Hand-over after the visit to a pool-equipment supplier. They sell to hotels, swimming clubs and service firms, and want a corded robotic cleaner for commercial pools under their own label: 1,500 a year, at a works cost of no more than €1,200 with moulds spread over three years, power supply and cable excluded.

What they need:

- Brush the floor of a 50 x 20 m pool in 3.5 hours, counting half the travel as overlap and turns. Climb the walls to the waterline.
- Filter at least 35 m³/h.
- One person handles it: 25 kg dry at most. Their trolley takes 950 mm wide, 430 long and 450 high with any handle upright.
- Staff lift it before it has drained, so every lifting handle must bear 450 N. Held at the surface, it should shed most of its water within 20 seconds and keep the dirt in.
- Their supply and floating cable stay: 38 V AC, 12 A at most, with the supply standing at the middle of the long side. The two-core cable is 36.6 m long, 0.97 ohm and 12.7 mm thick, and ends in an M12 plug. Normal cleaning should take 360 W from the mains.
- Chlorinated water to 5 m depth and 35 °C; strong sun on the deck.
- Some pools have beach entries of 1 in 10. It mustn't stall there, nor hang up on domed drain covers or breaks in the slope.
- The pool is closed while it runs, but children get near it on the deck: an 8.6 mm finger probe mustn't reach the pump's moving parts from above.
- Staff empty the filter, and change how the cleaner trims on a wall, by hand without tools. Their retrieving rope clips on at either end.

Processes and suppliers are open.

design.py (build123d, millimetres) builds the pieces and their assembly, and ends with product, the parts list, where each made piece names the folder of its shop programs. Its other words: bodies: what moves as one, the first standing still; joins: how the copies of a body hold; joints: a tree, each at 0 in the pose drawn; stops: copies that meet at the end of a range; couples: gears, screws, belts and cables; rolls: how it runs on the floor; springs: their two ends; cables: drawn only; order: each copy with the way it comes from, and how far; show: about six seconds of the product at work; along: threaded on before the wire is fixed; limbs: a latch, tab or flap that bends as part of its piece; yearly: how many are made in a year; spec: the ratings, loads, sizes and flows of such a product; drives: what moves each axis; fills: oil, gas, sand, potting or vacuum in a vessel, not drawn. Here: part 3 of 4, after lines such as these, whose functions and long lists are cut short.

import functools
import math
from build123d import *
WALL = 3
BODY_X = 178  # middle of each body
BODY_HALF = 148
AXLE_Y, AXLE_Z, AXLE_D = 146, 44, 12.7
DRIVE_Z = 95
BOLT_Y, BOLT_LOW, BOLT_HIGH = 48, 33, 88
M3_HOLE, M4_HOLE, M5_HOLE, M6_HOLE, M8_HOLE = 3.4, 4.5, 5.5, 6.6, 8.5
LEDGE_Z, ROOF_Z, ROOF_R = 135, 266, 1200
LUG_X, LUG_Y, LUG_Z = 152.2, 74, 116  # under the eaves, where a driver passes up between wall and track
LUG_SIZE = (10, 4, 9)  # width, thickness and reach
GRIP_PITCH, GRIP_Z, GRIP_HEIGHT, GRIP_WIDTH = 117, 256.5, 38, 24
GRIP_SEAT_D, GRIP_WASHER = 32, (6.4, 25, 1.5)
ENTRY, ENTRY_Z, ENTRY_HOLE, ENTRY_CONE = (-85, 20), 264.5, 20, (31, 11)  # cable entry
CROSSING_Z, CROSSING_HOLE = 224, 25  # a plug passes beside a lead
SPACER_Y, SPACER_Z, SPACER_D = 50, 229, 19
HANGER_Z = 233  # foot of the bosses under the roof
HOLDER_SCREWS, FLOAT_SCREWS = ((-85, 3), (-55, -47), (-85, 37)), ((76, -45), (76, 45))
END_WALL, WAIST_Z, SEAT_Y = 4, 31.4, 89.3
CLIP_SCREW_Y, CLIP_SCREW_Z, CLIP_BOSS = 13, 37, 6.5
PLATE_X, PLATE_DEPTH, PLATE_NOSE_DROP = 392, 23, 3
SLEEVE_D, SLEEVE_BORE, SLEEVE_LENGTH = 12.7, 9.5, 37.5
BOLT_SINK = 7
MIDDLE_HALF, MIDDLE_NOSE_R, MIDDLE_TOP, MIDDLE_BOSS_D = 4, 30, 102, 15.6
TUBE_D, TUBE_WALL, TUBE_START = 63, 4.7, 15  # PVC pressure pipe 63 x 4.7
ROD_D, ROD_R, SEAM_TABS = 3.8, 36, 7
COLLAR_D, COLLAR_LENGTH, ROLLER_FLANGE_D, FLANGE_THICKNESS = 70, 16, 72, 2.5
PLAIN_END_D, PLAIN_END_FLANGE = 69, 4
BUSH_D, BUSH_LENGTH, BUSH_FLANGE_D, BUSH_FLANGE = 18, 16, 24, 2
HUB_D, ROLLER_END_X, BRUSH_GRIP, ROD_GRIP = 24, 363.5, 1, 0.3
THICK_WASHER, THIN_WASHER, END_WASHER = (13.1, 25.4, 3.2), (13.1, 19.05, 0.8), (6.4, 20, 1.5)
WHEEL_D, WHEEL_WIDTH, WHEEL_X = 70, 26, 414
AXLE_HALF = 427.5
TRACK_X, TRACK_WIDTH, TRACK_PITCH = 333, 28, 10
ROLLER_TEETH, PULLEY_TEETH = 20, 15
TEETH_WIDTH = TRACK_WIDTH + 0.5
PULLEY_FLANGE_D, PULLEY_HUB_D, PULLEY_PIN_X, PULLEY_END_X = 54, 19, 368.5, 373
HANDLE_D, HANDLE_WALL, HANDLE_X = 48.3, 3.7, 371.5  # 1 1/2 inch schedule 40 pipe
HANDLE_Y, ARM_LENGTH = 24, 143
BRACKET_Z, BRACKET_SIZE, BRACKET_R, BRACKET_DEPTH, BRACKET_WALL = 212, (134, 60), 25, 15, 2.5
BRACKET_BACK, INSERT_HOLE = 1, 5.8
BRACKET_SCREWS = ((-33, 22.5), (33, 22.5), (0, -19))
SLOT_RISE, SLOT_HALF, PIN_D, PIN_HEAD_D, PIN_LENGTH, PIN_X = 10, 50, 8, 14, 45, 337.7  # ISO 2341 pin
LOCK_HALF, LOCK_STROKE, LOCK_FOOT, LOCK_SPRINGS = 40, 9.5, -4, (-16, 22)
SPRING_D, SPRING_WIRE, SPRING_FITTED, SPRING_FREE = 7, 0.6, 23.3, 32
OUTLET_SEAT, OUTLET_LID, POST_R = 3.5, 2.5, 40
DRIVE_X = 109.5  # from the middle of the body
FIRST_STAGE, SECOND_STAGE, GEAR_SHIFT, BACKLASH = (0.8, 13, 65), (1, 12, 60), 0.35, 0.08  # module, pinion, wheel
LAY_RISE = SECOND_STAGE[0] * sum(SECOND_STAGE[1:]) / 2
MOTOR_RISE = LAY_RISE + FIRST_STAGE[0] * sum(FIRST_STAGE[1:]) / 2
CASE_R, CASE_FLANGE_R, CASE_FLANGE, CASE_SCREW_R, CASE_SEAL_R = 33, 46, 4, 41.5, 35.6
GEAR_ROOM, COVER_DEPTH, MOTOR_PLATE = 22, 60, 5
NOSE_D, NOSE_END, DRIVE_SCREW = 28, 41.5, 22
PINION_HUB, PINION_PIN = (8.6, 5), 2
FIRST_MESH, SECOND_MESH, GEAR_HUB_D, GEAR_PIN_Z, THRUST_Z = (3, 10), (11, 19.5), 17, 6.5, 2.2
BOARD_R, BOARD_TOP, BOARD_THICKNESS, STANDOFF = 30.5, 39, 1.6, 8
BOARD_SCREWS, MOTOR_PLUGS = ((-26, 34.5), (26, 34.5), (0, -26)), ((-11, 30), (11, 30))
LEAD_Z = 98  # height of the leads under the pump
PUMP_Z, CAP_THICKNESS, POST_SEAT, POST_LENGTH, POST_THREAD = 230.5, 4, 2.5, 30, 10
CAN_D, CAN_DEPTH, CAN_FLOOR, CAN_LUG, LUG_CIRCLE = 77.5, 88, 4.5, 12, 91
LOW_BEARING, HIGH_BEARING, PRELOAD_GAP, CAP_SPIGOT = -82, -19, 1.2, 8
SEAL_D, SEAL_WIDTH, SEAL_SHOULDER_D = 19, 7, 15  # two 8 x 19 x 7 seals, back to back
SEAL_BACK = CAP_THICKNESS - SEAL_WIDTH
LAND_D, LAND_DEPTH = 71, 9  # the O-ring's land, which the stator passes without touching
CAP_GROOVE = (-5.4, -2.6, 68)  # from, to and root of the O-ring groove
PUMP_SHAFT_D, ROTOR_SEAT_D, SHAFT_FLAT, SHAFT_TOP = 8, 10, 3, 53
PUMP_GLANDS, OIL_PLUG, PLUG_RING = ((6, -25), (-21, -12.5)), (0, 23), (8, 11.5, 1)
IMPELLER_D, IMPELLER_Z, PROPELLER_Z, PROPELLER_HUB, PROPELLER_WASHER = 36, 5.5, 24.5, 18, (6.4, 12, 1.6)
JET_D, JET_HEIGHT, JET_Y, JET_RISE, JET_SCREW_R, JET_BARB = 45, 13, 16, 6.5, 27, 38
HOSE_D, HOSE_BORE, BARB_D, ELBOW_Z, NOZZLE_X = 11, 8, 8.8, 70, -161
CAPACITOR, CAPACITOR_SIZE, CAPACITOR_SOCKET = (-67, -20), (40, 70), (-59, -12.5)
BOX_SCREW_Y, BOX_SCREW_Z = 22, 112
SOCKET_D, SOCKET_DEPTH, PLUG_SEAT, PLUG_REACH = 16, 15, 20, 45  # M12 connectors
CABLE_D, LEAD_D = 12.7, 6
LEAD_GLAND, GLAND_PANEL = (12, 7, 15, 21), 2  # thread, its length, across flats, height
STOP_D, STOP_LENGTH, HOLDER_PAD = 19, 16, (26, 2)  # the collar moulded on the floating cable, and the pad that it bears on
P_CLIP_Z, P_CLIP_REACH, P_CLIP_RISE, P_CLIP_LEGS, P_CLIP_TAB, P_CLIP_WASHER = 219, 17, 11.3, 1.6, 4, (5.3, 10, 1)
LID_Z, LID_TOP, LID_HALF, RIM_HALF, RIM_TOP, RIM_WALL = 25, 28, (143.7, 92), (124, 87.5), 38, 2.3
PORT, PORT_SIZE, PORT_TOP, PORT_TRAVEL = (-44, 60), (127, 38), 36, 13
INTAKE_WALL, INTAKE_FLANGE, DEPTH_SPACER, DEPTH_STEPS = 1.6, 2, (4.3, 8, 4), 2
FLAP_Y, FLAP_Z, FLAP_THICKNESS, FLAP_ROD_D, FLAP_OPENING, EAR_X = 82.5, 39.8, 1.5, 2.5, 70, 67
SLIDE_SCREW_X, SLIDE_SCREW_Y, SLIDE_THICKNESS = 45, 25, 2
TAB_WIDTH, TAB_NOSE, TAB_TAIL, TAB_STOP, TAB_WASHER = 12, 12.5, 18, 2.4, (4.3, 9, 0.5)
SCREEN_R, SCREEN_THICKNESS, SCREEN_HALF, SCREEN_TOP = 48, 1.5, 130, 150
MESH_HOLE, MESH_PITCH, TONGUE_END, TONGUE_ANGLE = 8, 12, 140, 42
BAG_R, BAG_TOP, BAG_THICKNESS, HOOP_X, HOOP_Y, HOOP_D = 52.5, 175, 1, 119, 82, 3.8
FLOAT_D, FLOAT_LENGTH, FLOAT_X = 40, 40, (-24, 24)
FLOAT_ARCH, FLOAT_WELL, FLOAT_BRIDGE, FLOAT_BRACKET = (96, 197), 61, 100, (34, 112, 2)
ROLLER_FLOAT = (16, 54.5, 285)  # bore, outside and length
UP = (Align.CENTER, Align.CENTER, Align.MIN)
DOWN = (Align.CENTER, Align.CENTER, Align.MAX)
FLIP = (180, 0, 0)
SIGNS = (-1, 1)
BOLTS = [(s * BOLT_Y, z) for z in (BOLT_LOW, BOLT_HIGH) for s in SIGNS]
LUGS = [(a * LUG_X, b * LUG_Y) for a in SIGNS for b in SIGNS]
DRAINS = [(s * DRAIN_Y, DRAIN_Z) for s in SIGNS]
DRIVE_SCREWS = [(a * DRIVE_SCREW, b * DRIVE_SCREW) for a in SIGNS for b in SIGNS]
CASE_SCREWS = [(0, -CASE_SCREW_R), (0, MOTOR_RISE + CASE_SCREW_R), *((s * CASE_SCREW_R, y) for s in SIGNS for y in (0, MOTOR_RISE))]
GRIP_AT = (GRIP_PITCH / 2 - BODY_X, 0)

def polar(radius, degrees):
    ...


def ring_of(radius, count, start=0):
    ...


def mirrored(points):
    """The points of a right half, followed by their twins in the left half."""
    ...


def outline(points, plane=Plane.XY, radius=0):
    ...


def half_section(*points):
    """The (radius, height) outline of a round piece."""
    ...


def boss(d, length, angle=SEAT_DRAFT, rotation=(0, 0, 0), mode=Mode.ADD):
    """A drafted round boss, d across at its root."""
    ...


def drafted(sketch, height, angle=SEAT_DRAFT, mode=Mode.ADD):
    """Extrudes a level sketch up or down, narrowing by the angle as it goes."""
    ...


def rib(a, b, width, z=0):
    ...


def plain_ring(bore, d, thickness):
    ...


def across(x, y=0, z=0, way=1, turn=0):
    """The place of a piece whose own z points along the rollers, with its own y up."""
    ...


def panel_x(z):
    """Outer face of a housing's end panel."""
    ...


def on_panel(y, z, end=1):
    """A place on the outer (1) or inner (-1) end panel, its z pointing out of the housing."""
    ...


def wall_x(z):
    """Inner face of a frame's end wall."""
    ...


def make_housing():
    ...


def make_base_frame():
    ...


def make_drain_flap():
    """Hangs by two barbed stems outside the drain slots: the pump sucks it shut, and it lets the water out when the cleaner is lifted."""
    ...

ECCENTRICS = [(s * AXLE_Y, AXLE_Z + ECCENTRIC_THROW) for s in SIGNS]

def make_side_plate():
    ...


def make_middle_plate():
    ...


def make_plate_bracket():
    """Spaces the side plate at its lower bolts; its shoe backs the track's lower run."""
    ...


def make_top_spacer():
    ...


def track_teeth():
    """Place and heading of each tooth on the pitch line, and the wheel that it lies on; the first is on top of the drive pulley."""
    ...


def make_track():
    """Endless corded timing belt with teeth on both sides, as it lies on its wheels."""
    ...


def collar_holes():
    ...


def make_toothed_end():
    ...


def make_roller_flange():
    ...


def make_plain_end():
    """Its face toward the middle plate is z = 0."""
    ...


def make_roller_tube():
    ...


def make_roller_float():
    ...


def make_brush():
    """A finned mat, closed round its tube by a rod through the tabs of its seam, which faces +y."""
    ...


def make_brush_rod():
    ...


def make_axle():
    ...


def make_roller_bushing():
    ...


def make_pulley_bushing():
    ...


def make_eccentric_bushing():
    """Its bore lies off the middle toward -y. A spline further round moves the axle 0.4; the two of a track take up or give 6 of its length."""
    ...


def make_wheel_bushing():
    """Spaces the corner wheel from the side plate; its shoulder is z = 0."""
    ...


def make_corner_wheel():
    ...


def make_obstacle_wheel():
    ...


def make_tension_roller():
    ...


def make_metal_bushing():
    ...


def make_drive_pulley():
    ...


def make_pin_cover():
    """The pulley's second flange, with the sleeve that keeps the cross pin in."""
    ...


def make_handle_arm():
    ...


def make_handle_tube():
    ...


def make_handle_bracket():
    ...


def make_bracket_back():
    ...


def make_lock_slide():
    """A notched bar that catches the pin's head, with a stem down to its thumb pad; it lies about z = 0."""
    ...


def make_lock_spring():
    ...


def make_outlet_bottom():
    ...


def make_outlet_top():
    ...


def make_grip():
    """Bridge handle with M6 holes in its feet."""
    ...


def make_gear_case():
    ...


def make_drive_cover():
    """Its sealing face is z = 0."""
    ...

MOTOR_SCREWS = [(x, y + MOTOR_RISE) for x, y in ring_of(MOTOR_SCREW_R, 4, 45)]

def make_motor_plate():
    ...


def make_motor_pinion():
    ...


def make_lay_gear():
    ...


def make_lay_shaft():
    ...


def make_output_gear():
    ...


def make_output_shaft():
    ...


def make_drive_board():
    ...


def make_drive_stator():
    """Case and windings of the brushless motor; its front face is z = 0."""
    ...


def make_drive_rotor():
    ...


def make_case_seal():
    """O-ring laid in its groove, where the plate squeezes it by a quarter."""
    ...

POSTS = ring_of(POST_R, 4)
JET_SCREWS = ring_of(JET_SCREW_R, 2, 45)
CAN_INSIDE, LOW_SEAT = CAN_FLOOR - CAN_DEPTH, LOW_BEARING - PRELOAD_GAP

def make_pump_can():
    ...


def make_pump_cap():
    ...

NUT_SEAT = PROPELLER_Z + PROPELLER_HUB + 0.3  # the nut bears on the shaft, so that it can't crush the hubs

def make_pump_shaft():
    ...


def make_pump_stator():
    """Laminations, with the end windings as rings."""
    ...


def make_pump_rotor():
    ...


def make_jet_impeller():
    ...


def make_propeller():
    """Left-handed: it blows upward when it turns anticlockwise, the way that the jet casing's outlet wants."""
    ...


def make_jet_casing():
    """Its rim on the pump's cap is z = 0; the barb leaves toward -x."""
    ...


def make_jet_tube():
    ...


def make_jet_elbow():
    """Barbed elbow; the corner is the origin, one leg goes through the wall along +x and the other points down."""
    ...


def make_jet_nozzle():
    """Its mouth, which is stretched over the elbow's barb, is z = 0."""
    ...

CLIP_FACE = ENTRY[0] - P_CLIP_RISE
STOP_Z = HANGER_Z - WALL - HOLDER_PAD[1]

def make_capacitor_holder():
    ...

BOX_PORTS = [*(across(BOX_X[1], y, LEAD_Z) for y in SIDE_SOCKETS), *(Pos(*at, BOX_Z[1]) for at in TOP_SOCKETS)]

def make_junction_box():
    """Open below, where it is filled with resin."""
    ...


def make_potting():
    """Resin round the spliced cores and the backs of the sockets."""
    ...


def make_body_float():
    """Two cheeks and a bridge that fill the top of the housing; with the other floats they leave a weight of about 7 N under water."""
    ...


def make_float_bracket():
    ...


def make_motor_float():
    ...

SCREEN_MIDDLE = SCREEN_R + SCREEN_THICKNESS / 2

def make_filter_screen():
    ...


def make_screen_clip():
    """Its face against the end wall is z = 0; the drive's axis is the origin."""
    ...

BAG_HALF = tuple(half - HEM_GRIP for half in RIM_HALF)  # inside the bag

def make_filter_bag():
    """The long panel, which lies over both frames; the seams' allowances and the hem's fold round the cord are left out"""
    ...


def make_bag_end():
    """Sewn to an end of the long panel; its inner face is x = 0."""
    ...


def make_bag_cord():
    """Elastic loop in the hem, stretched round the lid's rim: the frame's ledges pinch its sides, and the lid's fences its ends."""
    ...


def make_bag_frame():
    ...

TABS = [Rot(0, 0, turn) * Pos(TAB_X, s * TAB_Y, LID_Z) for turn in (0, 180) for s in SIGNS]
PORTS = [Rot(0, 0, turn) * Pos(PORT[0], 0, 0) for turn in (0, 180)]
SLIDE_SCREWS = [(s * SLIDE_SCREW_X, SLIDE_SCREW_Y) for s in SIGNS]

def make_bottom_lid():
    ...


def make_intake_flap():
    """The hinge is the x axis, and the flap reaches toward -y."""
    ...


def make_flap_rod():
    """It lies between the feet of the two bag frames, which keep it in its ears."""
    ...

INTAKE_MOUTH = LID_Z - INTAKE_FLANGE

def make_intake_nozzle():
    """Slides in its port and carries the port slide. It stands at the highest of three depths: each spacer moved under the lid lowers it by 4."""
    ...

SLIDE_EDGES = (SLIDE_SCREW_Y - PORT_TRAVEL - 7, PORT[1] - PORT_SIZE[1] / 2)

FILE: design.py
def make_port_slide():
    with BuildPart() as slide:
        with BuildSketch():
            with Locations((0, sum(SLIDE_EDGES) / 2)):
                RectangleRounded(PORT_SIZE[0] + 2, SLIDE_EDGES[1] - SLIDE_EDGES[0], 2)
            with Locations(*[(s * SLIDE_SCREW_X, SLIDE_SCREW_Y - PORT_TRAVEL / 2) for s in SIGNS]):
                SlotCenterToCenter(PORT_TRAVEL - 0.5, M4_HOLE, rotation=90, mode=Mode.SUBTRACT)
        extrude(amount=SLIDE_THICKNESS)
    return slide.part


def make_lock_tab():
    """Its face against the lid is z = 0 and its nose points to +x."""
    with BuildPart() as tab:
        with BuildSketch():
            with Locations(((TAB_NOSE - TAB_TAIL) / 2, 0)):
                SlotOverall(TAB_NOSE + TAB_TAIL, TAB_WIDTH)
            Circle(M4_HOLE / 2 - 0.1, mode=Mode.SUBTRACT)
        extrude(amount=-WALL)
        chamfer(tab.faces().sort_by(Axis.Z)[0].outer_wire().edges(), 0.8)  # leads the nose into its slot
        drafted(rib((2 - TAB_TAIL, 0), (-7, 0), 2.2, -WALL), -4, 2)
    return tab.part


# Standard parts

PAN_HEADS = {3: (5.6, 2.4), 4: (8, 3.1), 5: (9.5, 3.7), 6: (12, 4.6), 3.5: (6.6, 2.9), 4.2: (8, 3.5)}
NUTS = {4: (7, 3.2, 5), 5: (8, 4.7, 6.2), 6: (10, 5.2, 7), 8: (13, 6.8, 9.2)}


def cross_recess(d, top):
    with BuildPart() as recess:
        for turn in (0, 90):
            extrude(Rot(0, 0, turn) * outline(mirrored([(0.1 * d, top - 0.5 * d), (0.5 * d, top + 0.01)]), Plane.XZ), amount=0.11 * d, both=True)
    return recess.part


def pan_screw(d, length):
    """ISO 7045, or a tapping screw in the sizes 3.5 and 4.2."""
    head, height = PAN_HEADS[d]
    point = (0.1 * d, 0.8 * d) if d % 1 else (0.39 * d, 0.12 * d)
    with BuildPart() as screw:
        revolve(half_section((0, -length), (point[0], -length), (d / 2, point[1] - length), (d / 2, 0), (head / 2, 0), (head / 2, 0.45 * height), (0.31 * head, height), (0, height)), Axis.Z)
        add(cross_recess(d, height), mode=Mode.SUBTRACT)
    return screw.part


def countersunk_screw(d, length):
    with BuildPart() as screw:
        revolve(half_section((0, -length), (0.4 * d, -length), (d / 2, 0.1 * d - length), (d / 2, -0.62 * d), (1.12 * d, 0), (0, 0)), Axis.Z)
        with BuildSketch():
            RegularPolygon(0.31 * d, 6, major_radius=False)
        extrude(amount=-0.4 * d, mode=Mode.SUBTRACT)
    return screw.part


def button_screw(d, length):
    with BuildPart() as screw:
        with BuildSketch(Plane.XZ):
            with BuildLine():
                stem = Polyline((0.4 * d, 0.55 * d), (0, 0.55 * d), (0, -length), (0.4 * d, -length), (d / 2, 0.1 * d - length), (d / 2, 0), (0.875 * d, 0), (0.875 * d, 0.06 * d))
                RadiusArc(stem @ 0, stem @ 1, d)
            make_face()
        revolve(axis=Axis.Z)
        extrude(hexagon(2 * d / 3, 0.55 * d), amount=-0.35 * d, mode=Mode.SUBTRACT)
    return screw.part


def hexagon(flats, z):
    with BuildSketch(Plane.XY.offset(z)) as sketch:
        RegularPolygon(flats / 2, 6, major_radius=False)
    return sketch.sketch


def hexagon_bolt(d, length):
    with BuildPart() as bolt:
        extrude(hexagon(NUTS[d][0], 0), amount=0.66 * d)
        Cylinder(d / 2, length, align=DOWN)
        chamfer(bolt.faces().sort_by(Axis.Z)[0].edges(), 0.6)
    return bolt.part


def lock_nut(d):
    flats, body, height = NUTS[d]
    with BuildPart() as nut:
        extrude(hexagon(flats, 0), amount=body)
        with Locations((0, 0, body)):
            Cone(0.47 * flats, 0.4 * flats, height - body, align=UP)
        Cylinder(d / 2, height, align=UP, mode=Mode.SUBTRACT)
    return nut.part


def plain_nut(d, flats, height):
    with BuildPart() as nut:
        extrude(hexagon(flats, 0), amount=height)
        if d:
            Cylinder(d / 2, height, align=UP, mode=Mode.SUBTRACT)
    return nut.part


def standoff(d, flats, length, threads):
    with BuildPart() as post:
        extrude(hexagon(flats, 0), amount=length)
        Cylinder(d / 2, threads, align=DOWN)
        with Locations((0, 0, length)):
            Cylinder(d / 2, threads, align=DOWN, mode=Mode.SUBTRACT)
    return post.part


def dowel_pin(d, length):
    with BuildPart() as pin:
        Cylinder(d / 2, length, align=UP)
        chamfer(pin.edges().filter_by(GeomType.CIRCLE), 0.1 * d)
    return pin.part


def spring_pin(d, length):
    """ISO 8752, as it sits in its hole."""
    with BuildPart() as pin:
        add(dowel_pin(d, length))
        Cylinder(0.3 * d, length, align=UP, mode=Mode.SUBTRACT)
        Box(0.12 * d, d, length, align=(Align.CENTER, Align.MAX, Align.MIN), mode=Mode.SUBTRACT)
    return pin.part


def wave_washer(bore, outside, height, sheet):
    """Three waves, at their working height."""
    edges = [Edge.make_spline([(*polar(d / 2, turn), (height - sheet) * (1 + polar(1, 3 * turn)[0]) / 2) for turn in range(0, 360, 10)], periodic=True) for d in (bore, outside)]
    with BuildPart() as washer:
        extrude(Face.make_surface_from_curves(*edges), amount=sheet, dir=(0, 0, 1))
    return washer.part


def make_insert():
    with BuildPart() as insert:
        Cylinder(3, 9, align=DOWN)
        Cylinder(2.5, 9, align=DOWN, mode=Mode.SUBTRACT)
    return insert.part


def sintered_bush(bore, d, length, flange):
    """The underside of its 2 mm flange is z = 0."""
    with BuildPart() as bush:
        Cylinder(flange / 2, 2, align=UP)
        Cylinder(d / 2, length - 2, align=DOWN)
        Cylinder(bore / 2, 2 * length, mode=Mode.SUBTRACT)
    return bush.part


def lip_seal(bore, d):
    """Twin-lip shaft seal, 7 wide, with its closed side on z = 0."""
    r, out = bore / 2, d / 2
    with BuildPart() as seal:
        revolve(half_section((r + 1.5, 0), (out - 0.3, 0), (out, 0.7), (out, 6.3), (out - 0.3, 7), (out - 1.3, 7), (out - 1.4, 2), (r + 2.1, 2), (r + 2.6, 4.6), (r + 2.2, 6.6), (r + 1.6, 6.6), (r, 5), (r + 1.4, 2), (r, 0.7), (r, 0.3)), Axis.Z)
    return seal.part


def make_cap_seal():
    with BuildPart() as ring:
        Torus((CAP_GROOVE[2] + LAND_D) / 4, 1)
    return ring.part


def cable_gland(d, length, flats, height, bore):
    """Its sealing ring lies on z = 0, and the thread points to -z."""
    with BuildPart() as gland:
        Cylinder(d / 2, length, align=DOWN)
        Cylinder(flats / 2, 0.7 * height, align=UP)
        for start, end in ((1, 0.24 * height), (0.29 * height, 0.64 * height)):
            extrude(hexagon(flats + 0.02, start), amount=end - start)
        with Locations((0, 0, 0.7 * height)):
            Cone(flats / 2, bore / 2 + 1.2, 0.3 * height, align=UP)
        Cylinder(bore / 2, 2 * height, mode=Mode.SUBTRACT)
    return gland.part


def make_oil_plug():
    with BuildPart() as plug:
        Cylinder(6, 3, align=UP)
        Cylinder(4, 8, align=DOWN)
        extrude(hexagon(4, 3), amount=-4, mode=Mode.SUBTRACT)
    return plug.part


def grommet(hole, bore, crown=None):
    """Pushes into a hole in a 3 mm wall, whose outer face is z = 0. With a bore it is slit, to go round its cable; without, it is a domed plug."""
    r, (d, height) = hole / 2, crown or (hole + 5, 2)
    top = [(bore / 2 + 2 if crown else d / 2 - 0.7, height), (bore / 2, height), (bore / 2, 0)] if bore else [(r - 2, 3.3), (0, 4), (0, 2)]
    with BuildPart() as plug:
        revolve(half_section((r - 2, 0), (r - 2, -WALL - 2), (r, -WALL - 2), (r + 1.5, -WALL), (r, -WALL), (r, 0), (d / 2, 0), (d / 2 - 0.4, 1.5), *top), Axis.Z)
        if bore:
            Box(0.2, d, 4 * d, align=(Align.CENTER, Align.MIN, Align.CENTER), mode=Mode.SUBTRACT)
    return plug.part


def make_cable_collar():
    """Moulded on the floating cable, where its foamed jacket ends; its shoulder is z = 0."""
    with BuildPart() as collar:
        Cylinder(STOP_D / 2, STOP_LENGTH, align=DOWN)
        chamfer(collar.faces().sort_by(Axis.Z)[0].edges(), 1)
        Cylinder(CABLE_D / 2, STOP_LENGTH / 2, align=DOWN, mode=Mode.SUBTRACT)
        Cylinder(LEAD_D / 2, STOP_LENGTH, align=DOWN, mode=Mode.SUBTRACT)
    return collar.part


def make_cap_plug():
    with BuildPart() as plug:
        Cylinder(4, 1.2, align=UP)
        boss(M4_HOLE + 0.14, END_WALL, rotation=FLIP)
    return plug.part


def socket_room():
    """The plug screws in round the keyed insert."""
    with BuildPart() as room:
        with Locations((0, 0, -5)):
            add(plain_ring(8.4, 12, 9))
            with Locations((4.2, 0)):
                Box(1.6, 1.1, 9, align=UP)
    return room.part


def make_socket():
    """Its flange stands on z = 0."""
    with BuildPart() as socket:
        Cylinder(SOCKET_D / 2, SOCKET_DEPTH, align=DOWN)
        extrude(hexagon(20, 0), amount=4)
        add(socket_room(), mode=Mode.SUBTRACT)
    return socket.part


def make_plug():
    """Its place is that of the socket which it is screwed into."""
    with BuildPart() as plug:
        revolve(half_section((0, 4), (4.3, 4), (4.3, -4), (6, -4), (6, 4.5), (7.5, 4.5), (7.5, 16), (6.5, 16), (6.5, PLUG_REACH - 12), (4.2, PLUG_REACH), (LEAD_D / 2, PLUG_REACH), (LEAD_D / 2, PLUG_SEAT), (0, PLUG_SEAT)), Axis.Z)
        with Locations((4.2, 0, 4)):
            Box(1.4, 0.9, 7, align=DOWN)
    return plug.part


CAPACITOR_PORT = (CAPACITOR[0] - CAPACITOR_SOCKET[0], CAPACITOR_SOCKET[1] - CAPACITOR[1], CAPACITOR_SIZE[1])


def make_capacitor():
    """Its stud points to -z, and a socket is potted in its other end."""
    with BuildPart() as can:
        Cylinder(CAPACITOR_SIZE[0] / 2, CAPACITOR_SIZE[1], align=UP)
        fillet(can.edges().filter_by(GeomType.CIRCLE), 0.8)
        Cylinder(4, 10, align=DOWN)
        with Locations(CAPACITOR_PORT):
            Cylinder(SOCKET_D / 2, 4, align=UP)
            add(socket_room(), mode=Mode.SUBTRACT)
    return can.part

def make_p_clip():
    """Lined band round the cable's collar along y, with its legs on z = 0 toward +x; it is a size under the collar, and squeezes it."""
    with BuildPart() as clip:
        with BuildSketch(Plane.XZ):
            with Locations((0, P_CLIP_RISE)):
                Circle(P_CLIP_RISE)
            Rectangle(P_CLIP_REACH + 6, P_CLIP_LEGS, align=(Align.MIN, Align.MIN))
            with Locations((0, P_CLIP_RISE)):
                Circle(STOP_D / 2, mode=Mode.SUBTRACT)
        extrude(amount=6, both=True)
        with Locations((P_CLIP_REACH, 0)):
            Cylinder(2.65, 4, mode=Mode.SUBTRACT)
    return clip.part


def make_cable_tie():
    """Round a motor float and, through two of the screen's holes, under its keel; the drive's axis is z."""
    centre, hole = FLOAT_D / 2 - SCREEN_R, math.degrees(1.5 * MESH_PITCH / SCREEN_MIDDLE) - 1
    with BuildPart() as tie:
        with BuildSketch():
            for grow, mode in ((1.1, Mode.ADD), (0, Mode.SUBTRACT)):
                r, keel = FLOAT_D / 2 + grow, SCREEN_R + SCREEN_THICKNESS + grow
                corner = polar(keel, -90 + hole + grow * 1.2)
                with BuildSketch(mode=Mode.PRIVATE) as loop:
                    with BuildLine():
                        ThreePointArc((-r, centre), (0, centre + r), (r, centre))
                        ThreePointArc((-corner[0], corner[1]), (0, -keel), corner)
                        for s in SIGNS:
                            Line((s * r, centre), (s * corner[0], corner[1]))
                    make_face()
                add(loop.sketch, mode=mode)
            with Locations((0, centre + FLOAT_D / 2 + 2.5)):
                Rectangle(5, 4)
        extrude(amount=1.8, both=True)
    return tie.part


COTTER_Z, COTTER_R = PIN_LENGTH - 3.5, 9.5


def make_clevis_pin():
    """The underside of its head is z = 0 and the shank points to +z."""
    with BuildPart() as pin:
        Cylinder(PIN_HEAD_D / 2, 3, align=DOWN)
        Cylinder(PIN_D / 2, PIN_LENGTH, align=UP)
        chamfer(pin.faces().sort_by(Axis.Z)[-1].edges(), 1)
        with Locations((0, 0, COTTER_Z)):
            Cylinder(1, PIN_D + 1, rotation=(0, 90, 0), mode=Mode.SUBTRACT)
    return pin.part


def make_cotter_ring():
    with BuildPart() as ring:
        Torus(COTTER_R, 0.5)
    return ring.part


HOOK_LENGTH, HOOK_WIRE, HOOK_WIDTH, HOOK_EYE = 50, 5, 25, 9.6


def make_snap_hook():
    """With its gate shut, hanging by its narrow end from a pin along z."""
    small, big = (HOOK_EYE + HOOK_WIRE) / 2, (HOOK_WIDTH - HOOK_WIRE) / 2
    top, low = (PIN_D - HOOK_EYE) / 2, (PIN_D - HOOK_EYE) / 2 - (HOOK_LENGTH - HOOK_WIRE - small - big)
    slope = math.degrees(math.asin((big - small) / (top - low)))
    with BuildPart() as hook:
        with BuildLine():
            eye = CenterArc((0, top), small, slope, 180 - 2 * slope)
            belly = CenterArc((0, low), big, 180 - slope, 180 + 2 * slope)
            Line(eye @ 1, belly @ 0)
            gate = Line(belly @ 1, eye @ 0)
        with BuildSketch(Plane(eye @ 0, z_dir=eye % 0)):
            Circle(HOOK_WIRE / 2)
        sweep()
        for along in (0.05, 0.95):  # the wire's flattened ends, in the forks of the gate
            with Locations(Plane(gate @ along, x_dir=gate % 0, z_dir=(0, 0, 1)).location):
                with Locations(*[(0, 0, s * (HOOK_WIRE / 2 + 1)) for s in SIGNS]):
                    Box(1.5, 2 * HOOK_WIRE, HOOK_WIRE, mode=Mode.SUBTRACT)
    return hook.part


# Where each copy stands: first those of the right half, then those of the left


def halves(*places):
    return [Rot(0, 0, turn) * place for turn in (0, 180) for place in places]


def on_axles(x, way=1):
    return halves(*[across(x, y, AXLE_Z, way) for y in AXLES])


def with_track(x):
    """On the axles, turned so that the roller's teeth take up the track's."""
    headings = [[heading for _, heading, wheel in track_teeth() if wheel == k][4] for k in (2, 3)]
    return halves(*[across(x, y, AXLE_Z, turn=heading % (360 / ROLLER_TEETH)) for y, heading in zip(AXLES, headings)])


def spots(frame, points, z=0, turn=Rot()):
    return [frame * Pos(*at, z) * turn for at in points]


AXLES = (-AXLE_Y, AXLE_Y)
OVER = Rot(0, 180, 0)
BODY = Pos(BODY_X, 0, 0)
DRIVE = BODY * across(DRIVE_X, 0, DRIVE_Z)
COVER = DRIVE * Pos(0, 0, -MOTOR_PLATE) * OVER
LAY, MOTOR = DRIVE * Pos(0, LAY_RISE), DRIVE * Pos(0, MOTOR_RISE)
DRIVE_GLAND = COVER * Pos(0, LEAD_Z - DRIVE_Z, COVER_DEPTH)
PUMP = BODY * Pos(0, 0, PUMP_Z)
BRACKET = BODY * on_panel(0, BRACKET_Z) * Pos(0, 0, BRACKET_BACK)
LOCK = BRACKET * Pos(0, 0, (BRACKET_DEPTH - BRACKET_WALL) / 2)
P_CLIP = BODY * across(CLIP_FACE, ENTRY[1], P_CLIP_Z, turn=180)
CAPACITOR_PLACE = BODY * Pos(*CAPACITOR, HANGER_Z - WALL) * OVER
WALL_X, SLEEVE_X = BODY_X + BODY_HALF, BODY_X + BODY_HALF + SLEEVE_LENGTH / 2
PLAIN_END_X, SEAT_X = TUBE_START - PLAIN_END_FLANGE, PLATE_X - PLATE_NOSE_DROP
BRUSH_X = (TUBE_START + TRACK_X - COLLAR_LENGTH) / 2
OBSTACLE_X = (MIDDLE_HALF + BODY_X - BODY_HALF) / 2
PIN_Z = BRACKET_Z + SLOT_RISE
SPACER_WALL = BODY_X - panel_x(SPACER_Z) + WALL + 0.1
CLIPS = [BODY * across(end * wall_x(CLIP_SCREW_Z - 5), 0, DRIVE_Z, -end) for end in SIGNS]
SOCKETS = [BODY * place for place in BOX_PORTS]
TAB_PLACES = [BODY * place for place in TABS]
FLAPS = [BODY * port * Pos(0, FLAP_Y, FLAP_Z) for port in PORTS]
SLIDES = [BODY * port * Pos(0, 0, INTAKE_MOUTH - SLIDE_THICKNESS) for port in PORTS]
PORT_SCREWS = [BODY * port * Pos(*at) for port in PORTS for at in SLIDE_SCREWS]
SPRING_SEATS = [LOCK * Pos(x, LOCK_FOOT - SPRING_FITTED) * Rot(-90, 0, 0) for x in LOCK_SPRINGS]


def on_pins(x):
    return [across(s * x, HANDLE_Y, PIN_Z, s) for s in (1, -1)]


PLACES = {
    "Base frame": halves(BODY),
    "Housing": halves(BODY),
    "Housing screw": halves(*spots(BODY, LUGS, LUG_Z - LUG_SIZE[1], OVER)),
    "Drain flap": halves(*[across(WALL_X, *at) for at in DRAINS]),
    "Middle plate": [across(0)],
    "Middle bolt": [across(BODY_X - wall_x(z), y, z) for y, z in BOLTS],
    "Middle nut": [across(wall_x(z) - BODY_X, y, z, -1) for y, z in BOLTS],
    "Obstacle wheel": halves(across(OBSTACLE_X, -BOLT_Y, BOLT_LOW)),
    "Top spacer": halves(across(0, SPACER_Y, SPACER_Z)),
    "Spacer bolt": halves(across(SPACER_WALL, SPACER_Y, SPACER_Z)),
    "Spacer nut": halves(across(-SPACER_WALL, SPACER_Y, SPACER_Z, -1)),
    "Grip": [Pos(0, 0, GRIP_Z)],
    "Grip washer": halves(*spots(BODY, [GRIP_AT], GRIP_Z - WALL, OVER)),
    "Grip screw": halves(*spots(BODY, [GRIP_AT], GRIP_Z - WALL - GRIP_WASHER[2], OVER)),
    "Side plate": halves(across(PLATE_X)),
    "Plate bracket": halves(across(SLEEVE_X, 0, BOLT_LOW)),
    "Side bolt": halves(*[across(PLATE_X - BOLT_SINK, y, z) for y, z in BOLTS]),
    "Side nut": halves(*[across(BODY_X + wall_x(z), y, z, -1) for y, z in BOLTS]),
    "Axle": [across(0, y, AXLE_Z) for y in AXLES],
    "Inner washer": on_axles(PLAIN_END_X - BUSH_FLANGE, -1),
    "Inner bushing": on_axles(PLAIN_END_X, -1),
    "Plain end": on_axles(PLAIN_END_X),
    "Roller tube": with_track(TUBE_START),
    "Roller float": on_axles((TUBE_START + BUSH_LENGTH + TRACK_X - COLLAR_LENGTH - ROLLER_FLOAT[2]) / 2),
    "Brush": on_axles(BRUSH_X),
    "Brush rod": [place * Pos(0, ROD_R) for place in on_axles(BRUSH_X)],
    "Toothed end": with_track(TRACK_X),
    "Collar screw": [place * hole for place in with_track(TRACK_X) for hole in collar_holes()],
    "Roller flange": on_axles(TRACK_X + TEETH_WIDTH),
    "Outer bushing": on_axles(ROLLER_END_X),
    "Outer washer": on_axles(ROLLER_END_X + BUSH_FLANGE + 0.1),
    "Eccentric bushing": halves(*[across(PLATE_X - PLATE_DEPTH + BUSH_FLANGE, *at, -1) for at in ECCENTRICS]),
    "Plate washer": on_axles(SEAT_X),
    "Wheel shim": on_axles(SEAT_X + THICK_WASHER[2]),
    "Wheel bushing": on_axles(WHEEL_X - WHEEL_WIDTH / 2),
    "Corner wheel": on_axles(WHEEL_X),
    "Axle washer": on_axles(AXLE_HALF),
    "Axle screw": on_axles(AXLE_HALF + END_WASHER[2]),
    "Track": halves(across(TRACK_X + (TEETH_WIDTH - TRACK_WIDTH) / 2)),
    "Metal bushing": halves(*[across(SLEEVE_X, s * BOLT_Y, BOLT_HIGH) for s in SIGNS]),
    "Tension roller": halves(*[across(SLEEVE_X, s * BOLT_Y, BOLT_HIGH) for s in SIGNS]),
    "Drive pulley": halves(across(TRACK_X, 0, DRIVE_Z)),
    "Pulley pin": halves(across(PULLEY_PIN_X, 0, DRIVE_Z) * Rot(0, 90, 0) * Pos(0, 0, -9)),
    "Pin cover": halves(across(TRACK_X + TEETH_WIDTH, 0, DRIVE_Z)),
    "Pulley washer": halves(across(PULLEY_END_X + 0.1, 0, DRIVE_Z)),
    "Pulley bushing": halves(across(PULLEY_END_X + BUSH_FLANGE + 1, 0, DRIVE_Z, -1)),
    "Motor plate": halves(DRIVE),
    "Gear case": halves(DRIVE),
    "Drive cover": halves(COVER),
    "Case seal": halves(DRIVE),
    "Cover seal": halves(COVER),
    "Case screw": halves(*spots(COVER, CASE_SCREWS, CASE_FLANGE)),
    "Drive screw": halves(*spots(across(WALL_X, 0, DRIVE_Z), DRIVE_SCREWS)),
    "Drive stator": halves(MOTOR * Pos(0, 0, -MOTOR_PLATE)),
    "Drive rotor": halves(MOTOR * Pos(0, 0, -MOTOR_PLATE)),
    "Motor screw": halves(*spots(DRIVE, MOTOR_SCREWS)),
    "Motor pinion": halves(MOTOR * Rot(0, 0, 90)),
    "Pinion pin": halves(MOTOR * Pos(0, 4) * Rot(90, 0, 0)),
    "Lay gear": halves(LAY * Rot(0, 0, 90)),
    "Lay shaft": halves(LAY * Rot(0, 0, 180 / SECOND_STAGE[1])),
    "Plate bush": halves(LAY),
    "Case bush": halves(LAY * Pos(0, 0, GEAR_ROOM) * OVER),
    "Output gear": halves(DRIVE),
    "Output shaft": halves(DRIVE),
    "Gear pin": halves(DRIVE * Pos(-8, 0, GEAR_PIN_Z) * Rot(0, 90, 0)),
    "Tail bush": halves(DRIVE),
    "Output bearing inner": halves(DRIVE * Pos(0, 0, GEAR_ROOM)),
    "Output bearing outer": halves(DRIVE * Pos(0, 0, GEAR_ROOM)),
    "Output seal": halves(DRIVE * Pos(0, 0, NOSE_END - 7.3)),
    "Board standoff": halves(*spots(COVER, BOARD_SCREWS)),
    "Drive board": halves(COVER * Pos(0, 0, STANDOFF)),
    "Board screw": halves(*spots(COVER, BOARD_SCREWS, STANDOFF + BOARD_THICKNESS)),
    "Drive gland": halves(DRIVE_GLAND),
    "Gland nut": halves(DRIVE_GLAND * Pos(0, 0, -GLAND_PANEL) * OVER),
    "Pump can": halves(PUMP),
    "Pump cap": halves(PUMP),
    "Pump stator": halves(PUMP),
    "Pump rotor": halves(PUMP),
    "Pump shaft": halves(PUMP),
    "Low bearing inner": halves(PUMP * Pos(0, 0, LOW_BEARING)),
    "Low bearing outer": halves(PUMP * Pos(0, 0, LOW_BEARING)),
    "High bearing inner": halves(PUMP * Pos(0, 0, HIGH_BEARING)),
    "High bearing outer": halves(PUMP * Pos(0, 0, HIGH_BEARING)),
    "Bearing spring": halves(PUMP * Pos(0, 0, LOW_SEAT)),
    "Oil seal": halves(PUMP * Pos(0, 0, SEAL_BACK) * OVER),  # open to the oil
    "Pump seal": halves(PUMP * Pos(0, 0, SEAL_BACK)),  # open to the water
    "Cap seal": halves(PUMP * Pos(0, 0, sum(CAP_GROOVE[:2]) / 2)),
    "Pump post": halves(*spots(PUMP, POSTS, POST_SEAT, Rot(0, 0, 30))),
    "Pump gland": halves(*spots(PUMP, PUMP_GLANDS, -CAN_DEPTH, OVER)),
    "Plug ring": halves(*spots(PUMP, [OIL_PLUG], -CAN_DEPTH, OVER)),
    "Oil plug": halves(*spots(PUMP, [OIL_PLUG], -CAN_DEPTH - PLUG_RING[2], OVER)),
    "Jet impeller": halves(PUMP * Pos(0, 0, IMPELLER_Z)),
    "Jet casing": halves(PUMP * Pos(0, 0, CAP_THICKNESS)),
    "Jet screw": halves(*spots(PUMP, JET_SCREWS, CAP_THICKNESS + JET_RISE)),
    "Propeller": halves(PUMP * Pos(0, 0, PROPELLER_Z)),
    "Propeller washer": halves(PUMP * Pos(0, 0, NUT_SEAT)),
    "Propeller nut": halves(PUMP * Pos(0, 0, NUT_SEAT + PROPELLER_WASHER[2])),
    "Outlet bottom": halves(BODY * Pos(0, 0, ROOF_Z)),
    "Post screw": halves(*spots(BODY, POSTS, ROOF_Z + OUTLET_SEAT)),
    "Outlet top": halves(BODY * Pos(0, 0, ROOF_Z + OUTLET_SEAT)),
    "Outlet screw": halves(*spots(BODY, ring_of(POST_R, 4, 45), ROOF_Z + OUTLET_SEAT + OUTLET_LID)),
    "Jet tube": halves(BODY * Pos(0, JET_Y)),
    "Jet elbow": halves(BODY * Pos(NOZZLE_X, JET_Y, ELBOW_Z)),
    "Jet nozzle": halves(BODY * Pos(NOZZLE_X, JET_Y, ELBOW_Z - 9) * OVER),
    "Capacitor holder": halves(BODY * Pos(0, 0, HANGER_Z)),
    "Holder screw": halves(*spots(BODY, HOLDER_SCREWS, HANGER_Z - WALL, OVER)),
    "Capacitor": halves(CAPACITOR_PLACE),
    "Capacitor plug": halves(CAPACITOR_PLACE * Pos(CAPACITOR_PORT)),
    "Capacitor nut": halves(*spots(BODY, [CAPACITOR], HANGER_Z)),
    "Body float": halves(BODY),
    "Float bracket": halves(BODY * Pos(FLOAT_SCREWS[0][0], 0, HANGER_Z - FLOAT_BRACKET[2])),
    "Float screw": halves(*spots(BODY, FLOAT_SCREWS, HANGER_Z - FLOAT_BRACKET[2], OVER)),
    "Crossing grommet": halves(BODY * on_panel(0, CROSSING_Z, -1)),
    "Entry grommet": [BODY * Pos(*ENTRY, ENTRY_Z)],
    "Dome plug": halves(BODY * Pos(*ENTRY, ENTRY_Z))[1:],
    "Cable collar": [BODY * Pos(*ENTRY, STOP_Z)],
    "P-clip": [P_CLIP],
    "P-clip washer": [P_CLIP * Pos(P_CLIP_REACH, 0, P_CLIP_LEGS)],
    "P-clip screw": [P_CLIP * Pos(P_CLIP_REACH, 0, P_CLIP_LEGS + P_CLIP_WASHER[2])],
    "P-clip nut": [P_CLIP * Pos(P_CLIP_REACH, 0, -P_CLIP_TAB) * OVER],
    "Junction box": [BODY],
    "Potting": [BODY],
    "Socket": SOCKETS,
    "Plug": SOCKETS,
    "Box screw": [BODY * across(-BODY_HALF, s * BOX_SCREW_Y, BOX_SCREW_Z, -1) for s in SIGNS],
    "Cap plug": halves(*[BODY * across(-BODY_HALF, s * BOX_SCREW_Y, BOX_SCREW_Z, -1) for s in SIGNS])[2:],
    "Filter screen": halves(BODY),
    "Screen clip": halves(*CLIPS),
    "Clip screw": halves(*[clip * Pos(s * CLIP_SCREW_Y, CLIP_SCREW_Z - DRIVE_Z, WALL) for clip in CLIPS for s in SIGNS]),
    "Motor float": halves(*[BODY * across(x, 0, DRIVE_Z - SCREEN_R + FLOAT_D / 2) for x in FLOAT_X]),
    "Cable tie": halves(*[BODY * across(x, 0, DRIVE_Z) for x in FLOAT_X]),
    "Bottom lid": halves(BODY),
    "Bag frame": halves(*[BODY * Pos(s * HOOP_X, 0) for s in SIGNS]),
    "Filter bag": halves(BODY),
    "Bag end": halves(*[BODY * Rot(0, 0, turn) * Pos(BAG_HALF[0], 0) for turn in (0, 180)]),
    "Bag cord": halves(BODY),
    "Intake nozzle": halves(*[BODY * port for port in PORTS]),
    "Intake flap": halves(*FLAPS),
    "Flap rod": halves(*[flap * Pos(-PORT[0], 0) * Rot(0, 90, 0) for flap in FLAPS]),
    "Port slide": halves(*SLIDES),
    "Slide screw": halves(*[screw * Pos(0, 0, INTAKE_MOUTH - SLIDE_THICKNESS) * OVER for screw in PORT_SCREWS]),
    "Depth spacer": halves(*[screw * Pos(0, 0, LID_TOP + k * DEPTH_SPACER[2]) for k in range(DEPTH_STEPS) for screw in PORT_SCREWS]),
    "Slide nut": halves(*[screw * Pos(0, 0, LID_TOP + DEPTH_STEPS * DEPTH_SPACER[2]) for screw in PORT_SCREWS]),
    "Lock tab": halves(*TAB_PLACES),
    "Tab washer": halves(*[tab * Pos(0, 0, -WALL) * OVER for tab in TAB_PLACES]),
    "Tab screw": halves(*[tab * Pos(0, 0, -WALL - TAB_WASHER[2]) * OVER for tab in TAB_PLACES]),
    "Tab nut": halves(*[tab * Pos(0, 0, WALL) for tab in TAB_PLACES]),
    "Bracket back": halves(BRACKET * Pos(0, 0, -BRACKET_BACK)),
    "Handle bracket": halves(BRACKET),
    "Bracket insert": halves(*spots(BRACKET, BRACKET_SCREWS, 0, OVER)),
    "Bracket screw": halves(*spots(BRACKET, BRACKET_SCREWS, -BRACKET_BACK - WALL, OVER)),
    "Lock slide": halves(LOCK),
    "Lock spring": halves(*SPRING_SEATS),
    "Clevis pin": on_pins(PIN_X),
    "Handle arm": on_pins(HANDLE_X),
    "Handle tube": [across(0, HANDLE_Y, PIN_Z + ARM_LENGTH)],
    "Snap hook": on_pins(HANDLE_X + HOOK_WIRE / 2 + 0.2),
    "Pin washer": on_pins(HANDLE_X + HOOK_WIRE + 0.4),
    "Cotter ring": [place * Pos(0, 0.45 - COTTER_R) for place in on_pins(PIN_X + COTTER_Z)],
}


def placed(piece, name):
    return [place * piece for place in PLACES[name]]


if __name__ == "__main__":
    large_screw, small_screw, m4_nut = pan_screw(4.2, 13), pan_screw(3.5, 13), lock_nut(4)
    thick_washer, thin_washer, roller_bushing = plain_ring(*THICK_WASHER), plain_ring(*THIN_WASHER), make_roller_bushing()
    case_seal, lay_bush, lead_gland = make_case_seal(), sintered_bush(6, 10, 6, 14), cable_gland(*LEAD_GLAND, LEAD_D)
    inner_608, outer_608, pump_seal, plug = plain_ring(8, 12.5, 7), plain_ring(13.1, 22, 7), lip_seal(PUMP_SHAFT_D, SEAL_D), make_plug()
    assembly = Compound(children=[
        *placed(make_base_frame(), "Base frame"),  # Base frame
        *placed(make_housing(), "Housing"),  # Housing
        *placed(pan_screw(4.2, 16), "Housing screw"),  # Housing screw
        *placed(make_drain_flap(), "Drain flap"),  # Drain flap
        *placed(make_middle_plate(), "Middle plate"),  # Middle plate
        *placed(pan_screw(4, 75), "Middle bolt"),  # Middle bolt
        *placed(m4_nut, "Middle nut"),  # Middle nut
        *placed(make_obstacle_wheel(), "Obstacle wheel"),  # Obstacle wheel
        *placed(make_top_spacer(), "Top spacer"),  # Top spacer
        *placed(hexagon_bolt(8, 80), "Spacer bolt"),  # Spacer bolt
        *placed(lock_nut(8), "Spacer nut"),  # Spacer nut
        *placed(make_grip(), "Grip"),  # Grip
        *placed(plain_ring(*GRIP_WASHER), "Grip washer"),  # Grip washer
        *placed(pan_screw(6, 16), "Grip screw"),  # Grip screw
        *placed(make_side_plate(), "Side plate"),  # Side plate
        *placed(make_plate_bracket(), "Plate bracket"),  # Plate bracket
        *placed(pan_screw(4, 70), "Side bolt"),  # Side bolt
        *placed(m4_nut, "Side nut"),  # Side nut
        *placed(make_axle(), "Axle"),  # Axle
        *placed(thick_washer, "Inner washer"),  # Inner washer
        *placed(roller_bushing, "Inner bushing"),  # Inner bushing
        *placed(make_plain_end(), "Plain end"),  # Plain end
        *placed(make_roller_tube(), "Roller tube"),  # Roller tube
        *placed(make_roller_float(), "Roller float"),  # Roller float
        *placed(make_brush(), "Brush"),  # Brush
        *placed(make_brush_rod(), "Brush rod"),  # Brush rod
        *placed(make_toothed_end(), "Toothed end"),  # Toothed end
        *placed(small_screw, "Collar screw"),  # Collar screw
        *placed(make_roller_flange(), "Roller flange"),  # Roller flange
        *placed(roller_bushing, "Outer bushing"),  # Outer bushing
        *placed(thick_washer, "Outer washer"),  # Outer washer
        *placed(make_eccentric_bushing(), "Eccentric bushing"),  # Eccentric bushing
        *placed(thick_washer, "Plate washer"),  # Plate washer
        *placed(thin_washer, "Wheel shim"),  # Wheel shim
        *placed(make_wheel_bushing(), "Wheel bushing"),  # Wheel bushing
        *placed(make_corner_wheel(), "Corner wheel"),  # Corner wheel
        *placed(plain_ring(*END_WASHER), "Axle washer"),  # Axle washer
        *placed(button_screw(6, 12), "Axle screw"),  # Axle screw
        *placed(make_track(), "Track"),  # Track
        *placed(make_metal_bushing(), "Metal bushing"),  # Metal bushing
        *placed(make_tension_roller(), "Tension roller"),  # Tension roller
        *placed(make_drive_pulley(), "Drive pulley"),  # Drive pulley
        *placed(dowel_pin(4, 18), "Pulley pin"),  # Pulley pin
        *placed(make_pin_cover(), "Pin cover"),  # Pin cover
        *placed(thin_washer, "Pulley washer"),  # Pulley washer
        *placed(make_pulley_bushing(), "Pulley bushing"),  # Pulley bushing
        *placed(make_motor_plate(), "Motor plate"),  # Motor plate
        *placed(make_gear_case(), "Gear case"),  # Gear case
        *placed(make_drive_cover(), "Drive cover"),  # Drive cover
        *placed(case_seal, "Case seal"),  # Case seal
        *placed(case_seal, "Cover seal"),  # Cover seal
        *placed(pan_screw(3.5, 19), "Case screw"),  # Case screw
        *placed(large_screw, "Drive screw"),  # Drive screw
        *placed(make_drive_stator(), "Drive stator"),  # Drive stator
        *placed(make_drive_rotor(), "Drive rotor"),  # Drive rotor
        *placed(pan_screw(3, 10), "Motor screw"),  # Motor screw
        *placed(make_motor_pinion(), "Motor pinion"),  # Motor pinion
        *placed(spring_pin(PINION_PIN, 8), "Pinion pin"),  # Pinion pin
        *placed(make_lay_gear(), "Lay gear"),  # Lay gear
        *placed(make_lay_shaft(), "Lay shaft"),  # Lay shaft
        *placed(lay_bush, "Plate bush"),  # Plate bush
        *placed(lay_bush, "Case bush"),  # Case bush
        *placed(make_output_gear(), "Output gear"),  # Output gear
        *placed(make_output_shaft(), "Output shaft"),  # Output shaft
        *placed(spring_pin(3, 16), "Gear pin"),  # Gear pin
        *placed(sintered_bush(8, 12, 8, 16), "Tail bush"),  # Tail bush
        *placed(plain_ring(12, 17.1, 8), "Output bearing inner"),  # Output bearing inner
        *placed(plain_ring(17.7, 28, 8), "Output bearing outer"),  # Output bearing outer
        *placed(lip_seal(12, 22), "Output seal"),  # Output seal
        *placed(standoff(3, 5.5, STANDOFF, 6), "Board standoff"),  # Board standoff
        *placed(make_drive_board(), "Drive board"),  # Drive board
        *placed(pan_screw(3, 6), "Board screw"),  # Board screw
        *placed(lead_gland, "Drive gland"),  # Drive gland
        *placed(plain_nut(12, 18, 5), "Gland nut"),  # Gland nut
        *placed(make_pump_can(), "Pump can"),  # Pump can
        *placed(make_pump_cap(), "Pump cap"),  # Pump cap
        *placed(make_pump_stator(), "Pump stator"),  # Pump stator
        *placed(make_pump_rotor(), "Pump rotor"),  # Pump rotor
        *placed(make_pump_shaft(), "Pump shaft"),  # Pump shaft
        *placed(inner_608, "Low bearing inner"),  # Low bearing inner
        *placed(outer_608, "Low bearing outer"),  # Low bearing outer
        *placed(inner_608, "High bearing inner"),  # High bearing inner
        *placed(outer_608, "High bearing outer"),  # High bearing outer
        *placed(wave_washer(17.8, 21.6, PRELOAD_GAP, 0.3), "Bearing spring"),  # Bearing spring
        *placed(pump_seal, "Oil seal"),  # Oil seal
        *placed(pump_seal, "Pump seal"),  # Pump seal
        *placed(make_cap_seal(), "Cap seal"),  # Cap seal
        *placed(standoff(4, 7, POST_LENGTH, POST_THREAD), "Pump post"),  # Pump post
        *placed(lead_gland, "Pump gland"),  # Pump gland
        *placed(plain_ring(*PLUG_RING), "Plug ring"),  # Plug ring
        *placed(make_oil_plug(), "Oil plug"),  # Oil plug
        *placed(make_jet_impeller(), "Jet impeller"),  # Jet impeller
        *placed(make_jet_casing(), "Jet casing"),  # Jet casing
        *placed(pan_screw(3, 12), "Jet screw"),  # Jet screw
        *placed(make_propeller(), "Propeller"),  # Propeller
        *placed(plain_ring(*PROPELLER_WASHER), "Propeller washer"),  # Propeller washer
        *placed(lock_nut(6), "Propeller nut"),  # Propeller nut
        *placed(make_outlet_bottom(), "Outlet bottom"),  # Outlet bottom
        *placed(countersunk_screw(4, 12), "Post screw"),  # Post screw
        *placed(make_outlet_top(), "Outlet top"),  # Outlet top
        *placed(pan_screw(3.5, 16), "Outlet screw"),  # Outlet screw
        *placed(make_jet_tube(), "Jet tube"),  # Jet tube
        *placed(make_jet_elbow(), "Jet elbow"),  # Jet elbow
        *placed(make_jet_nozzle(), "Jet nozzle"),  # Jet nozzle
        *placed(make_capacitor_holder(), "Capacitor holder"),  # Capacitor holder
        *placed(large_screw, "Holder screw"),  # Holder screw
        *placed(make_capacitor(), "Capacitor"),  # Capacitor
        *placed(plug, "Capacitor plug"),  # Capacitor plug
        *placed(plain_nut(8, 13, 4), "Capacitor nut"),  # Capacitor nut
        *placed(make_body_float(), "Body float"),  # Body float
        *placed(make_float_bracket(), "Float bracket"),  # Float bracket
        *placed(large_screw, "Float screw"),  # Float screw
        *placed(grommet(CROSSING_HOLE, 13), "Crossing grommet"),  # Crossing grommet
        *placed(grommet(ENTRY_HOLE, CABLE_D, ENTRY_CONE), "Entry grommet"),  # Entry grommet
        *placed(grommet(ENTRY_HOLE, 0), "Dome plug"),  # Dome plug
        *placed(make_cable_collar(), "Cable collar"),  # Cable collar
        *placed(make_p_clip(), "P-clip"),  # P-clip
        *placed(plain_ring(*P_CLIP_WASHER), "P-clip washer"),  # P-clip washer
        *placed(pan_screw(5, 16), "P-clip screw"),  # P-clip screw
        *placed(lock_nut(5), "P-clip nut"),  # P-clip nut
        *placed(make_junction_box(), "Junction box"),  # Junction box
        *placed(make_potting(), "Potting"),  # Potting
        *placed(make_socket(), "Socket"),  # Socket
        *placed(plug, "Plug"),  # Plug
        *placed(large_screw, "Box screw"),  # Box screw
        *placed(make_cap_plug(), "Cap plug"),  # Cap plug
        *placed(make_filter_screen(), "Filter screen"),  # Filter screen
        *placed(make_screen_clip(), "Screen clip"),  # Screen clip
        *placed(small_screw, "Clip screw"),  # Clip screw
        *placed(make_motor_float(), "Motor float"),  # Motor float
        *placed(make_cable_tie(), "Cable tie"),  # Cable tie
        *placed(make_bottom_lid(), "Bottom lid"),  # Bottom lid
        *placed(make_bag_frame(), "Bag frame"),  # Bag frame
        *placed(make_filter_bag(), "Filter bag"),  # Filter bag
        *placed(make_bag_end(), "Bag end"),  # Bag end
        *placed(make_bag_cord(), "Bag cord"),  # Bag cord
        *placed(make_intake_nozzle(), "Intake nozzle"),  # Intake nozzle
        *placed(make_intake_flap(), "Intake flap"),  # Intake flap
        *placed(make_flap_rod(), "Flap rod"),  # Flap rod
        *placed(make_port_slide(), "Port slide"),  # Port slide
        *placed(pan_screw(4, 25), "Slide screw"),  # Slide screw
        *placed(plain_ring(*DEPTH_SPACER), "Depth spacer"),  # Depth spacer
        *placed(m4_nut, "Slide nut"),  # Slide nut
        *placed(make_lock_tab(), "Lock tab"),  # Lock tab
        *placed(wave_washer(*TAB_WASHER, 0.15), "Tab washer"),  # Tab washer
        *placed(pan_screw(4, 12), "Tab screw"),  # Tab screw
        *placed(m4_nut, "Tab nut"),  # Tab nut
        *placed(make_bracket_back(), "Bracket back"),  # Bracket back
        *placed(make_handle_bracket(), "Handle bracket"),  # Handle bracket
        *placed(make_insert(), "Bracket insert"),  # Bracket insert
        *placed(pan_screw(5, 16), "Bracket screw"),  # Bracket screw
        *placed(make_lock_slide(), "Lock slide"),  # Lock slide
        *placed(make_lock_spring(), "Lock spring"),  # Lock spring
        *placed(make_clevis_pin(), "Clevis pin"),  # Clevis pin
        *placed(make_handle_arm(), "Handle arm"),  # Handle arm

        *placed(make_handle_tube(), "Handle tube"),  # Handle tube
        *placed(make_snap_hook(), "Snap hook"),  # Snap hook
        *placed(plain_ring(8.4, 16, 1.6), "Pin washer"),  # Pin washer
        *placed(make_cotter_ring(), "Cotter ring"),  # Cotter ring
    ])


# The product

GREY, NAVY, BLUE, BLACK, WHITE = "#dcdad6 plastic", "#1d2f78 plastic", "#1763ad plastic", "black plastic", "white plastic"
STAINLESS, PATCHED = "stainless steel 316", " with locking patch"


def made(material, finish, *names, folder=None):
    return {name: {"folder": folder or name.lower().replace(" ", "_"), "material": material, "finish": finish} for name in names}


def bought(unit, *names, material=STAINLESS, finish="stainless steel", **more):
    return {name: {"bought": unit, "material": material, "finish": finish, **more} for name in names}


def thread(male, d, pitch, start, end, at=(0, 0)):
    return {"male": male, "d": d, "pitch": pitch, "from": [*at, start], "to": [*at, end]}


def copies(*names):
    return [f"{name}-{k + 1}" for name in names for k in range(len(PLACES[name]))]


def joined(kind, first, *others):
    """Each copy of the others with the copy of the first that it belongs to."""
    hosts = copies(first)
    return [[copy, hosts[k * len(hosts) // len(PLACES[name])], kind] for name in others for k, copy in enumerate(copies(name))]


def put(pieces, *moves):
    """A step of assembly; the moves lead from the pieces' place outward."""
    if len(moves) > 1:
        return {"put": pieces, "path": [list(move) for move in moves]}
    return {"put": pieces, "from": list(Vector(moves[0]).normalized()), "travel": Vector(moves[0]).length} if moves else {"put": pieces}


def up(travel):
    return Vector(0, 0, travel)


class Half:
    """Copies, points and directions of the right (1) or the left (-1) half."""

    def __init__(self, name, sign):
        self.name, self.sign = name, sign

    def __call__(self, *names, nth=None):
        own = [copies(name)[(self.sign < 0) * len(PLACES[name]) // 2:][:len(PLACES[name]) // 2] for name in names]
        return [copy for group in own for copy in (group if nth is None else [group[nth]])]

    def at(self, *point):
        x, y, z = Vector(*point)
        return [round(self.sign * x, 3), round(self.sign * y, 3), round(z, 3)]

    def out(self, travel):
        return Vector(self.sign * travel, 0, 0)

    def end(self, k):
        return f"{self.name} {'front' if self.sign * SIGNS[k] < 0 else 'rear'}"

    def group(self, name, *steps):
        return {"group": f"{self.name} {name}", "steps": list(steps)}

    def built(self, name):
        return [f"@{self.name} {name}"]


RIGHT, LEFT = HALVES = Half("right", 1), Half("left", -1)

PIECES = {
    **made("ASA", GREY, "Housing"),
    **made("ASA", NAVY, "Base frame", "Middle plate"),
    **made("ASA", BLUE, "Side plate", "Handle arm", "Handle bracket", "Outlet bottom", "Outlet top", "Bottom lid", "Intake nozzle"),
    **made("ABS", BLUE, "Bracket back"),
    **made("ABS", BLACK, "Toothed end", "Roller flange", "Capacitor holder", "Junction box", "Jet casing", "Float bracket"),
    **made("ABS", WHITE, "Plain end"),
    **made("PVC", WHITE, "Handle tube", "Roller tube"),
    **made("PVC", BLACK, "Top spacer"),
    **made("PVC", NAVY, "Intake flap", "Port slide"),
    **made("PP", BLACK, "Plate bracket", "Filter screen", "Screen clip"),
    **made("PA6", BLACK, "Inner bushing", "Outer bushing", folder="roller_bushing"),
    **made("PA6", BLACK, "Pulley bushing"),
    **made("acetal (POM)", BLACK, "Drive pulley", "Pin cover", "Tension roller", "Obstacle wheel", "Eccentric bushing", "Wheel bushing", "Jet impeller", "Propeller"),
    **made("acetal (POM)", NAVY, "Lock slide"),
    **made("acetal (POM)", WHITE, "Lock tab"),
    **made("PBT-GF30", BLACK, "Gear case", "Drive cover"),
    **made("TPU", "black rubber", "Jet nozzle"),
    **made("TPU", "clear #b0d0f0 plastic", "Corner wheel"),
    **made("rubber EPDM", "#1a2568 rubber", "Brush", "Drain flap"),
    **made("foam", "white foam", "Body float", "Motor float", "Roller float"),  # with closed cells, 150 g a litre, which keeps its volume at the pool's floor
    **made("felt", "white felt", "Filter bag", "Bag end"),  # polyester
    **made("stainless steel 304", "stainless steel", "Axle", "Lock spring"),
    **made(STAINLESS, "stainless steel", "Brush rod", "Flap rod", "Bag frame", "Metal bushing", "Output shaft", "Pump shaft", "Motor plate"),
    **made("aluminium A380", "black paint", "Pump can", "Pump cap"),
    **made("steel C45", "steel", "Motor pinion"),
    **made("brass C360", "brass", "Lay gear", "Output gear"),
    **made("alloy steel 42CrMo4", "steel", "Lay shaft"),
    **made("FR4", "green", "Drive board"),
    **bought("double-sided timing belt DT10-840, polyurethane with aramid cords, 28 wide, endless, 84 teeth", "Track", material="TPU", finish="#a8521f rubber"),
    **bought("elastic shock cord 4 mm, polyester braid, loop of 700", "Bag cord", material="rubber EPDM", finish="white rubber"),
    **bought("TAPPING 4.2x13", "Drive screw", "Holder screw", "Float screw", "Box screw"),
    **bought("TAPPING 4.2x16", "Housing screw"),
    **bought("TAPPING 3.5x13", "Collar screw", "Clip screw"),
    **bought("TAPPING 3.5x16", "Outlet screw"),
    **bought("TAPPING 3.5x19", "Case screw"),
    **bought("ISO7045 M3x6" + PATCHED, "Board screw"),
    **bought("ISO7045 M3x10" + PATCHED, "Motor screw"),
    **bought("ISO7045 M3x12" + PATCHED, "Jet screw"),
    **bought("ISO7045 M4x12", "Tab screw"),
    **bought("ISO7045 M4x25", "Slide screw"),
    **bought("pan head screw DIN 7985 M4 x 70", "Side bolt", threads=[thread(True, 4, 0.7, 0, -70)]),
    **bought("pan head screw DIN 7985 M4 x 75", "Middle bolt", threads=[thread(True, 4, 0.7, 0, -75)]),
    **bought("ISO7045 M5x16", "P-clip screw"),
    **bought("ISO7045 M5x16" + PATCHED, "Bracket screw"),
    **bought("ISO7045 M6x16" + PATCHED, "Grip screw"),
    **bought("ISO7380 M6x12" + PATCHED, "Axle screw"),
    **bought("ISO10642 M4x12" + PATCHED, "Post screw"),
    **bought("ISO4017 M8x80", "Spacer bolt"),
    **bought("ISO10511 M4", "Middle nut", "Side nut", "Tab nut", "Slide nut"),
    **bought("ISO7040 M5", "P-clip nut"),
    **bought("ISO7040 M6", "Propeller nut"),
    **bought("ISO7040 M8", "Spacer nut"),
    **bought("ISO4035 M8" + PATCHED, "Capacitor nut"),
    **bought("ISO7089 M5", "P-clip washer"),
    **bought("ISO7089 M6", "Propeller washer"),
    **bought("ISO7089 M8", "Pin washer"),
    **bought("light wave spring washer 4.3 x 9 x 0.15, stainless, free height 1.4, 25 N at 0.5", "Tab washer", material="stainless spring steel 301", flexible=True),
    **bought("ISO2338 4x18", "Pulley pin"),
    **bought("spring pin 3 x 16 to ISO 8752", "Gear pin", material="spring steel", finish="steel"),
    **bought("spring pin 2 x 8 to ISO 8752", "Pinion pin", material="spring steel", finish="steel"),
    **bought("wave spring washer for bearing 608, 21.6 x 17.8 x 0.3, 30 N", "Bearing spring", material="spring steel", finish="steel", flexible=True),
    **bought("INSERT M5x9", "Bracket insert", material="brass", finish="brass"),
    **bought("penny washer M6, 20 x 1.5", "Axle washer"),
    **bought("penny washer M6, 25 x 1.5", "Grip washer"),
    **bought("round spacer M4 x 4, bore 4.3, outside 8, nylon", "Depth spacer", material="PA6", finish=WHITE),
    **bought("nylon washer 13.1 x 25.4 x 3.2", "Inner washer", "Outer washer", "Plate washer", material="PA6", finish=WHITE),
    **bought("acetal washer 13.1 x 19.05 x 0.8", "Wheel shim", "Pulley washer", material="acetal (POM)", finish=WHITE),
    **bought("clevis pin ISO2341 B 8 x 45, 2 mm cross hole, stainless", "Clevis pin"),
    **bought("cotter ring 20 x 1", "Cotter ring"),
    **bought("stainless spring snap hook 50 x 5", "Snap hook", grams=17),
    **bought("bridge handle 117, M6", "Grip", material="PA6-GF30", finish=BLACK, grams=55, threads=[thread(False, 6, 1, 0, 16, (s * GRIP_PITCH / 2, 0)) for s in SIGNS]),
    **bought("BEARING 6001", "Output bearing inner", "Output bearing outer", material="bearing steel 100Cr6", finish="steel"),
    **bought("BEARING 608", "Low bearing inner", "Low bearing outer", "High bearing inner", "High bearing outer", material="bearing steel 100Cr6", finish="steel"),
    **bought("flanged sintered bush 6 x 10 x 6, flange 14 x 2", "Plate bush", "Case bush", material="sintered bronze", finish="bronze", grams=3),
    **bought("flanged sintered bush 8 x 12 x 8, flange 16 x 2", "Tail bush", material="sintered bronze", finish="bronze", grams=5),
    **bought("rotary shaft seal 12 x 22 x 7, type AS, nbr, stainless spring", "Output seal", material="rubber NBR", finish="black rubber", grams=4),
    **bought("rotary shaft seal 8 x 19 x 7, type AS, nbr, stainless spring", "Pump seal", "Oil seal", material="rubber NBR", finish="black rubber", grams=3),
    **bought("O-ring 112 x 2, nbr", "Case seal", "Cover seal", material="rubber NBR", finish="black rubber"),
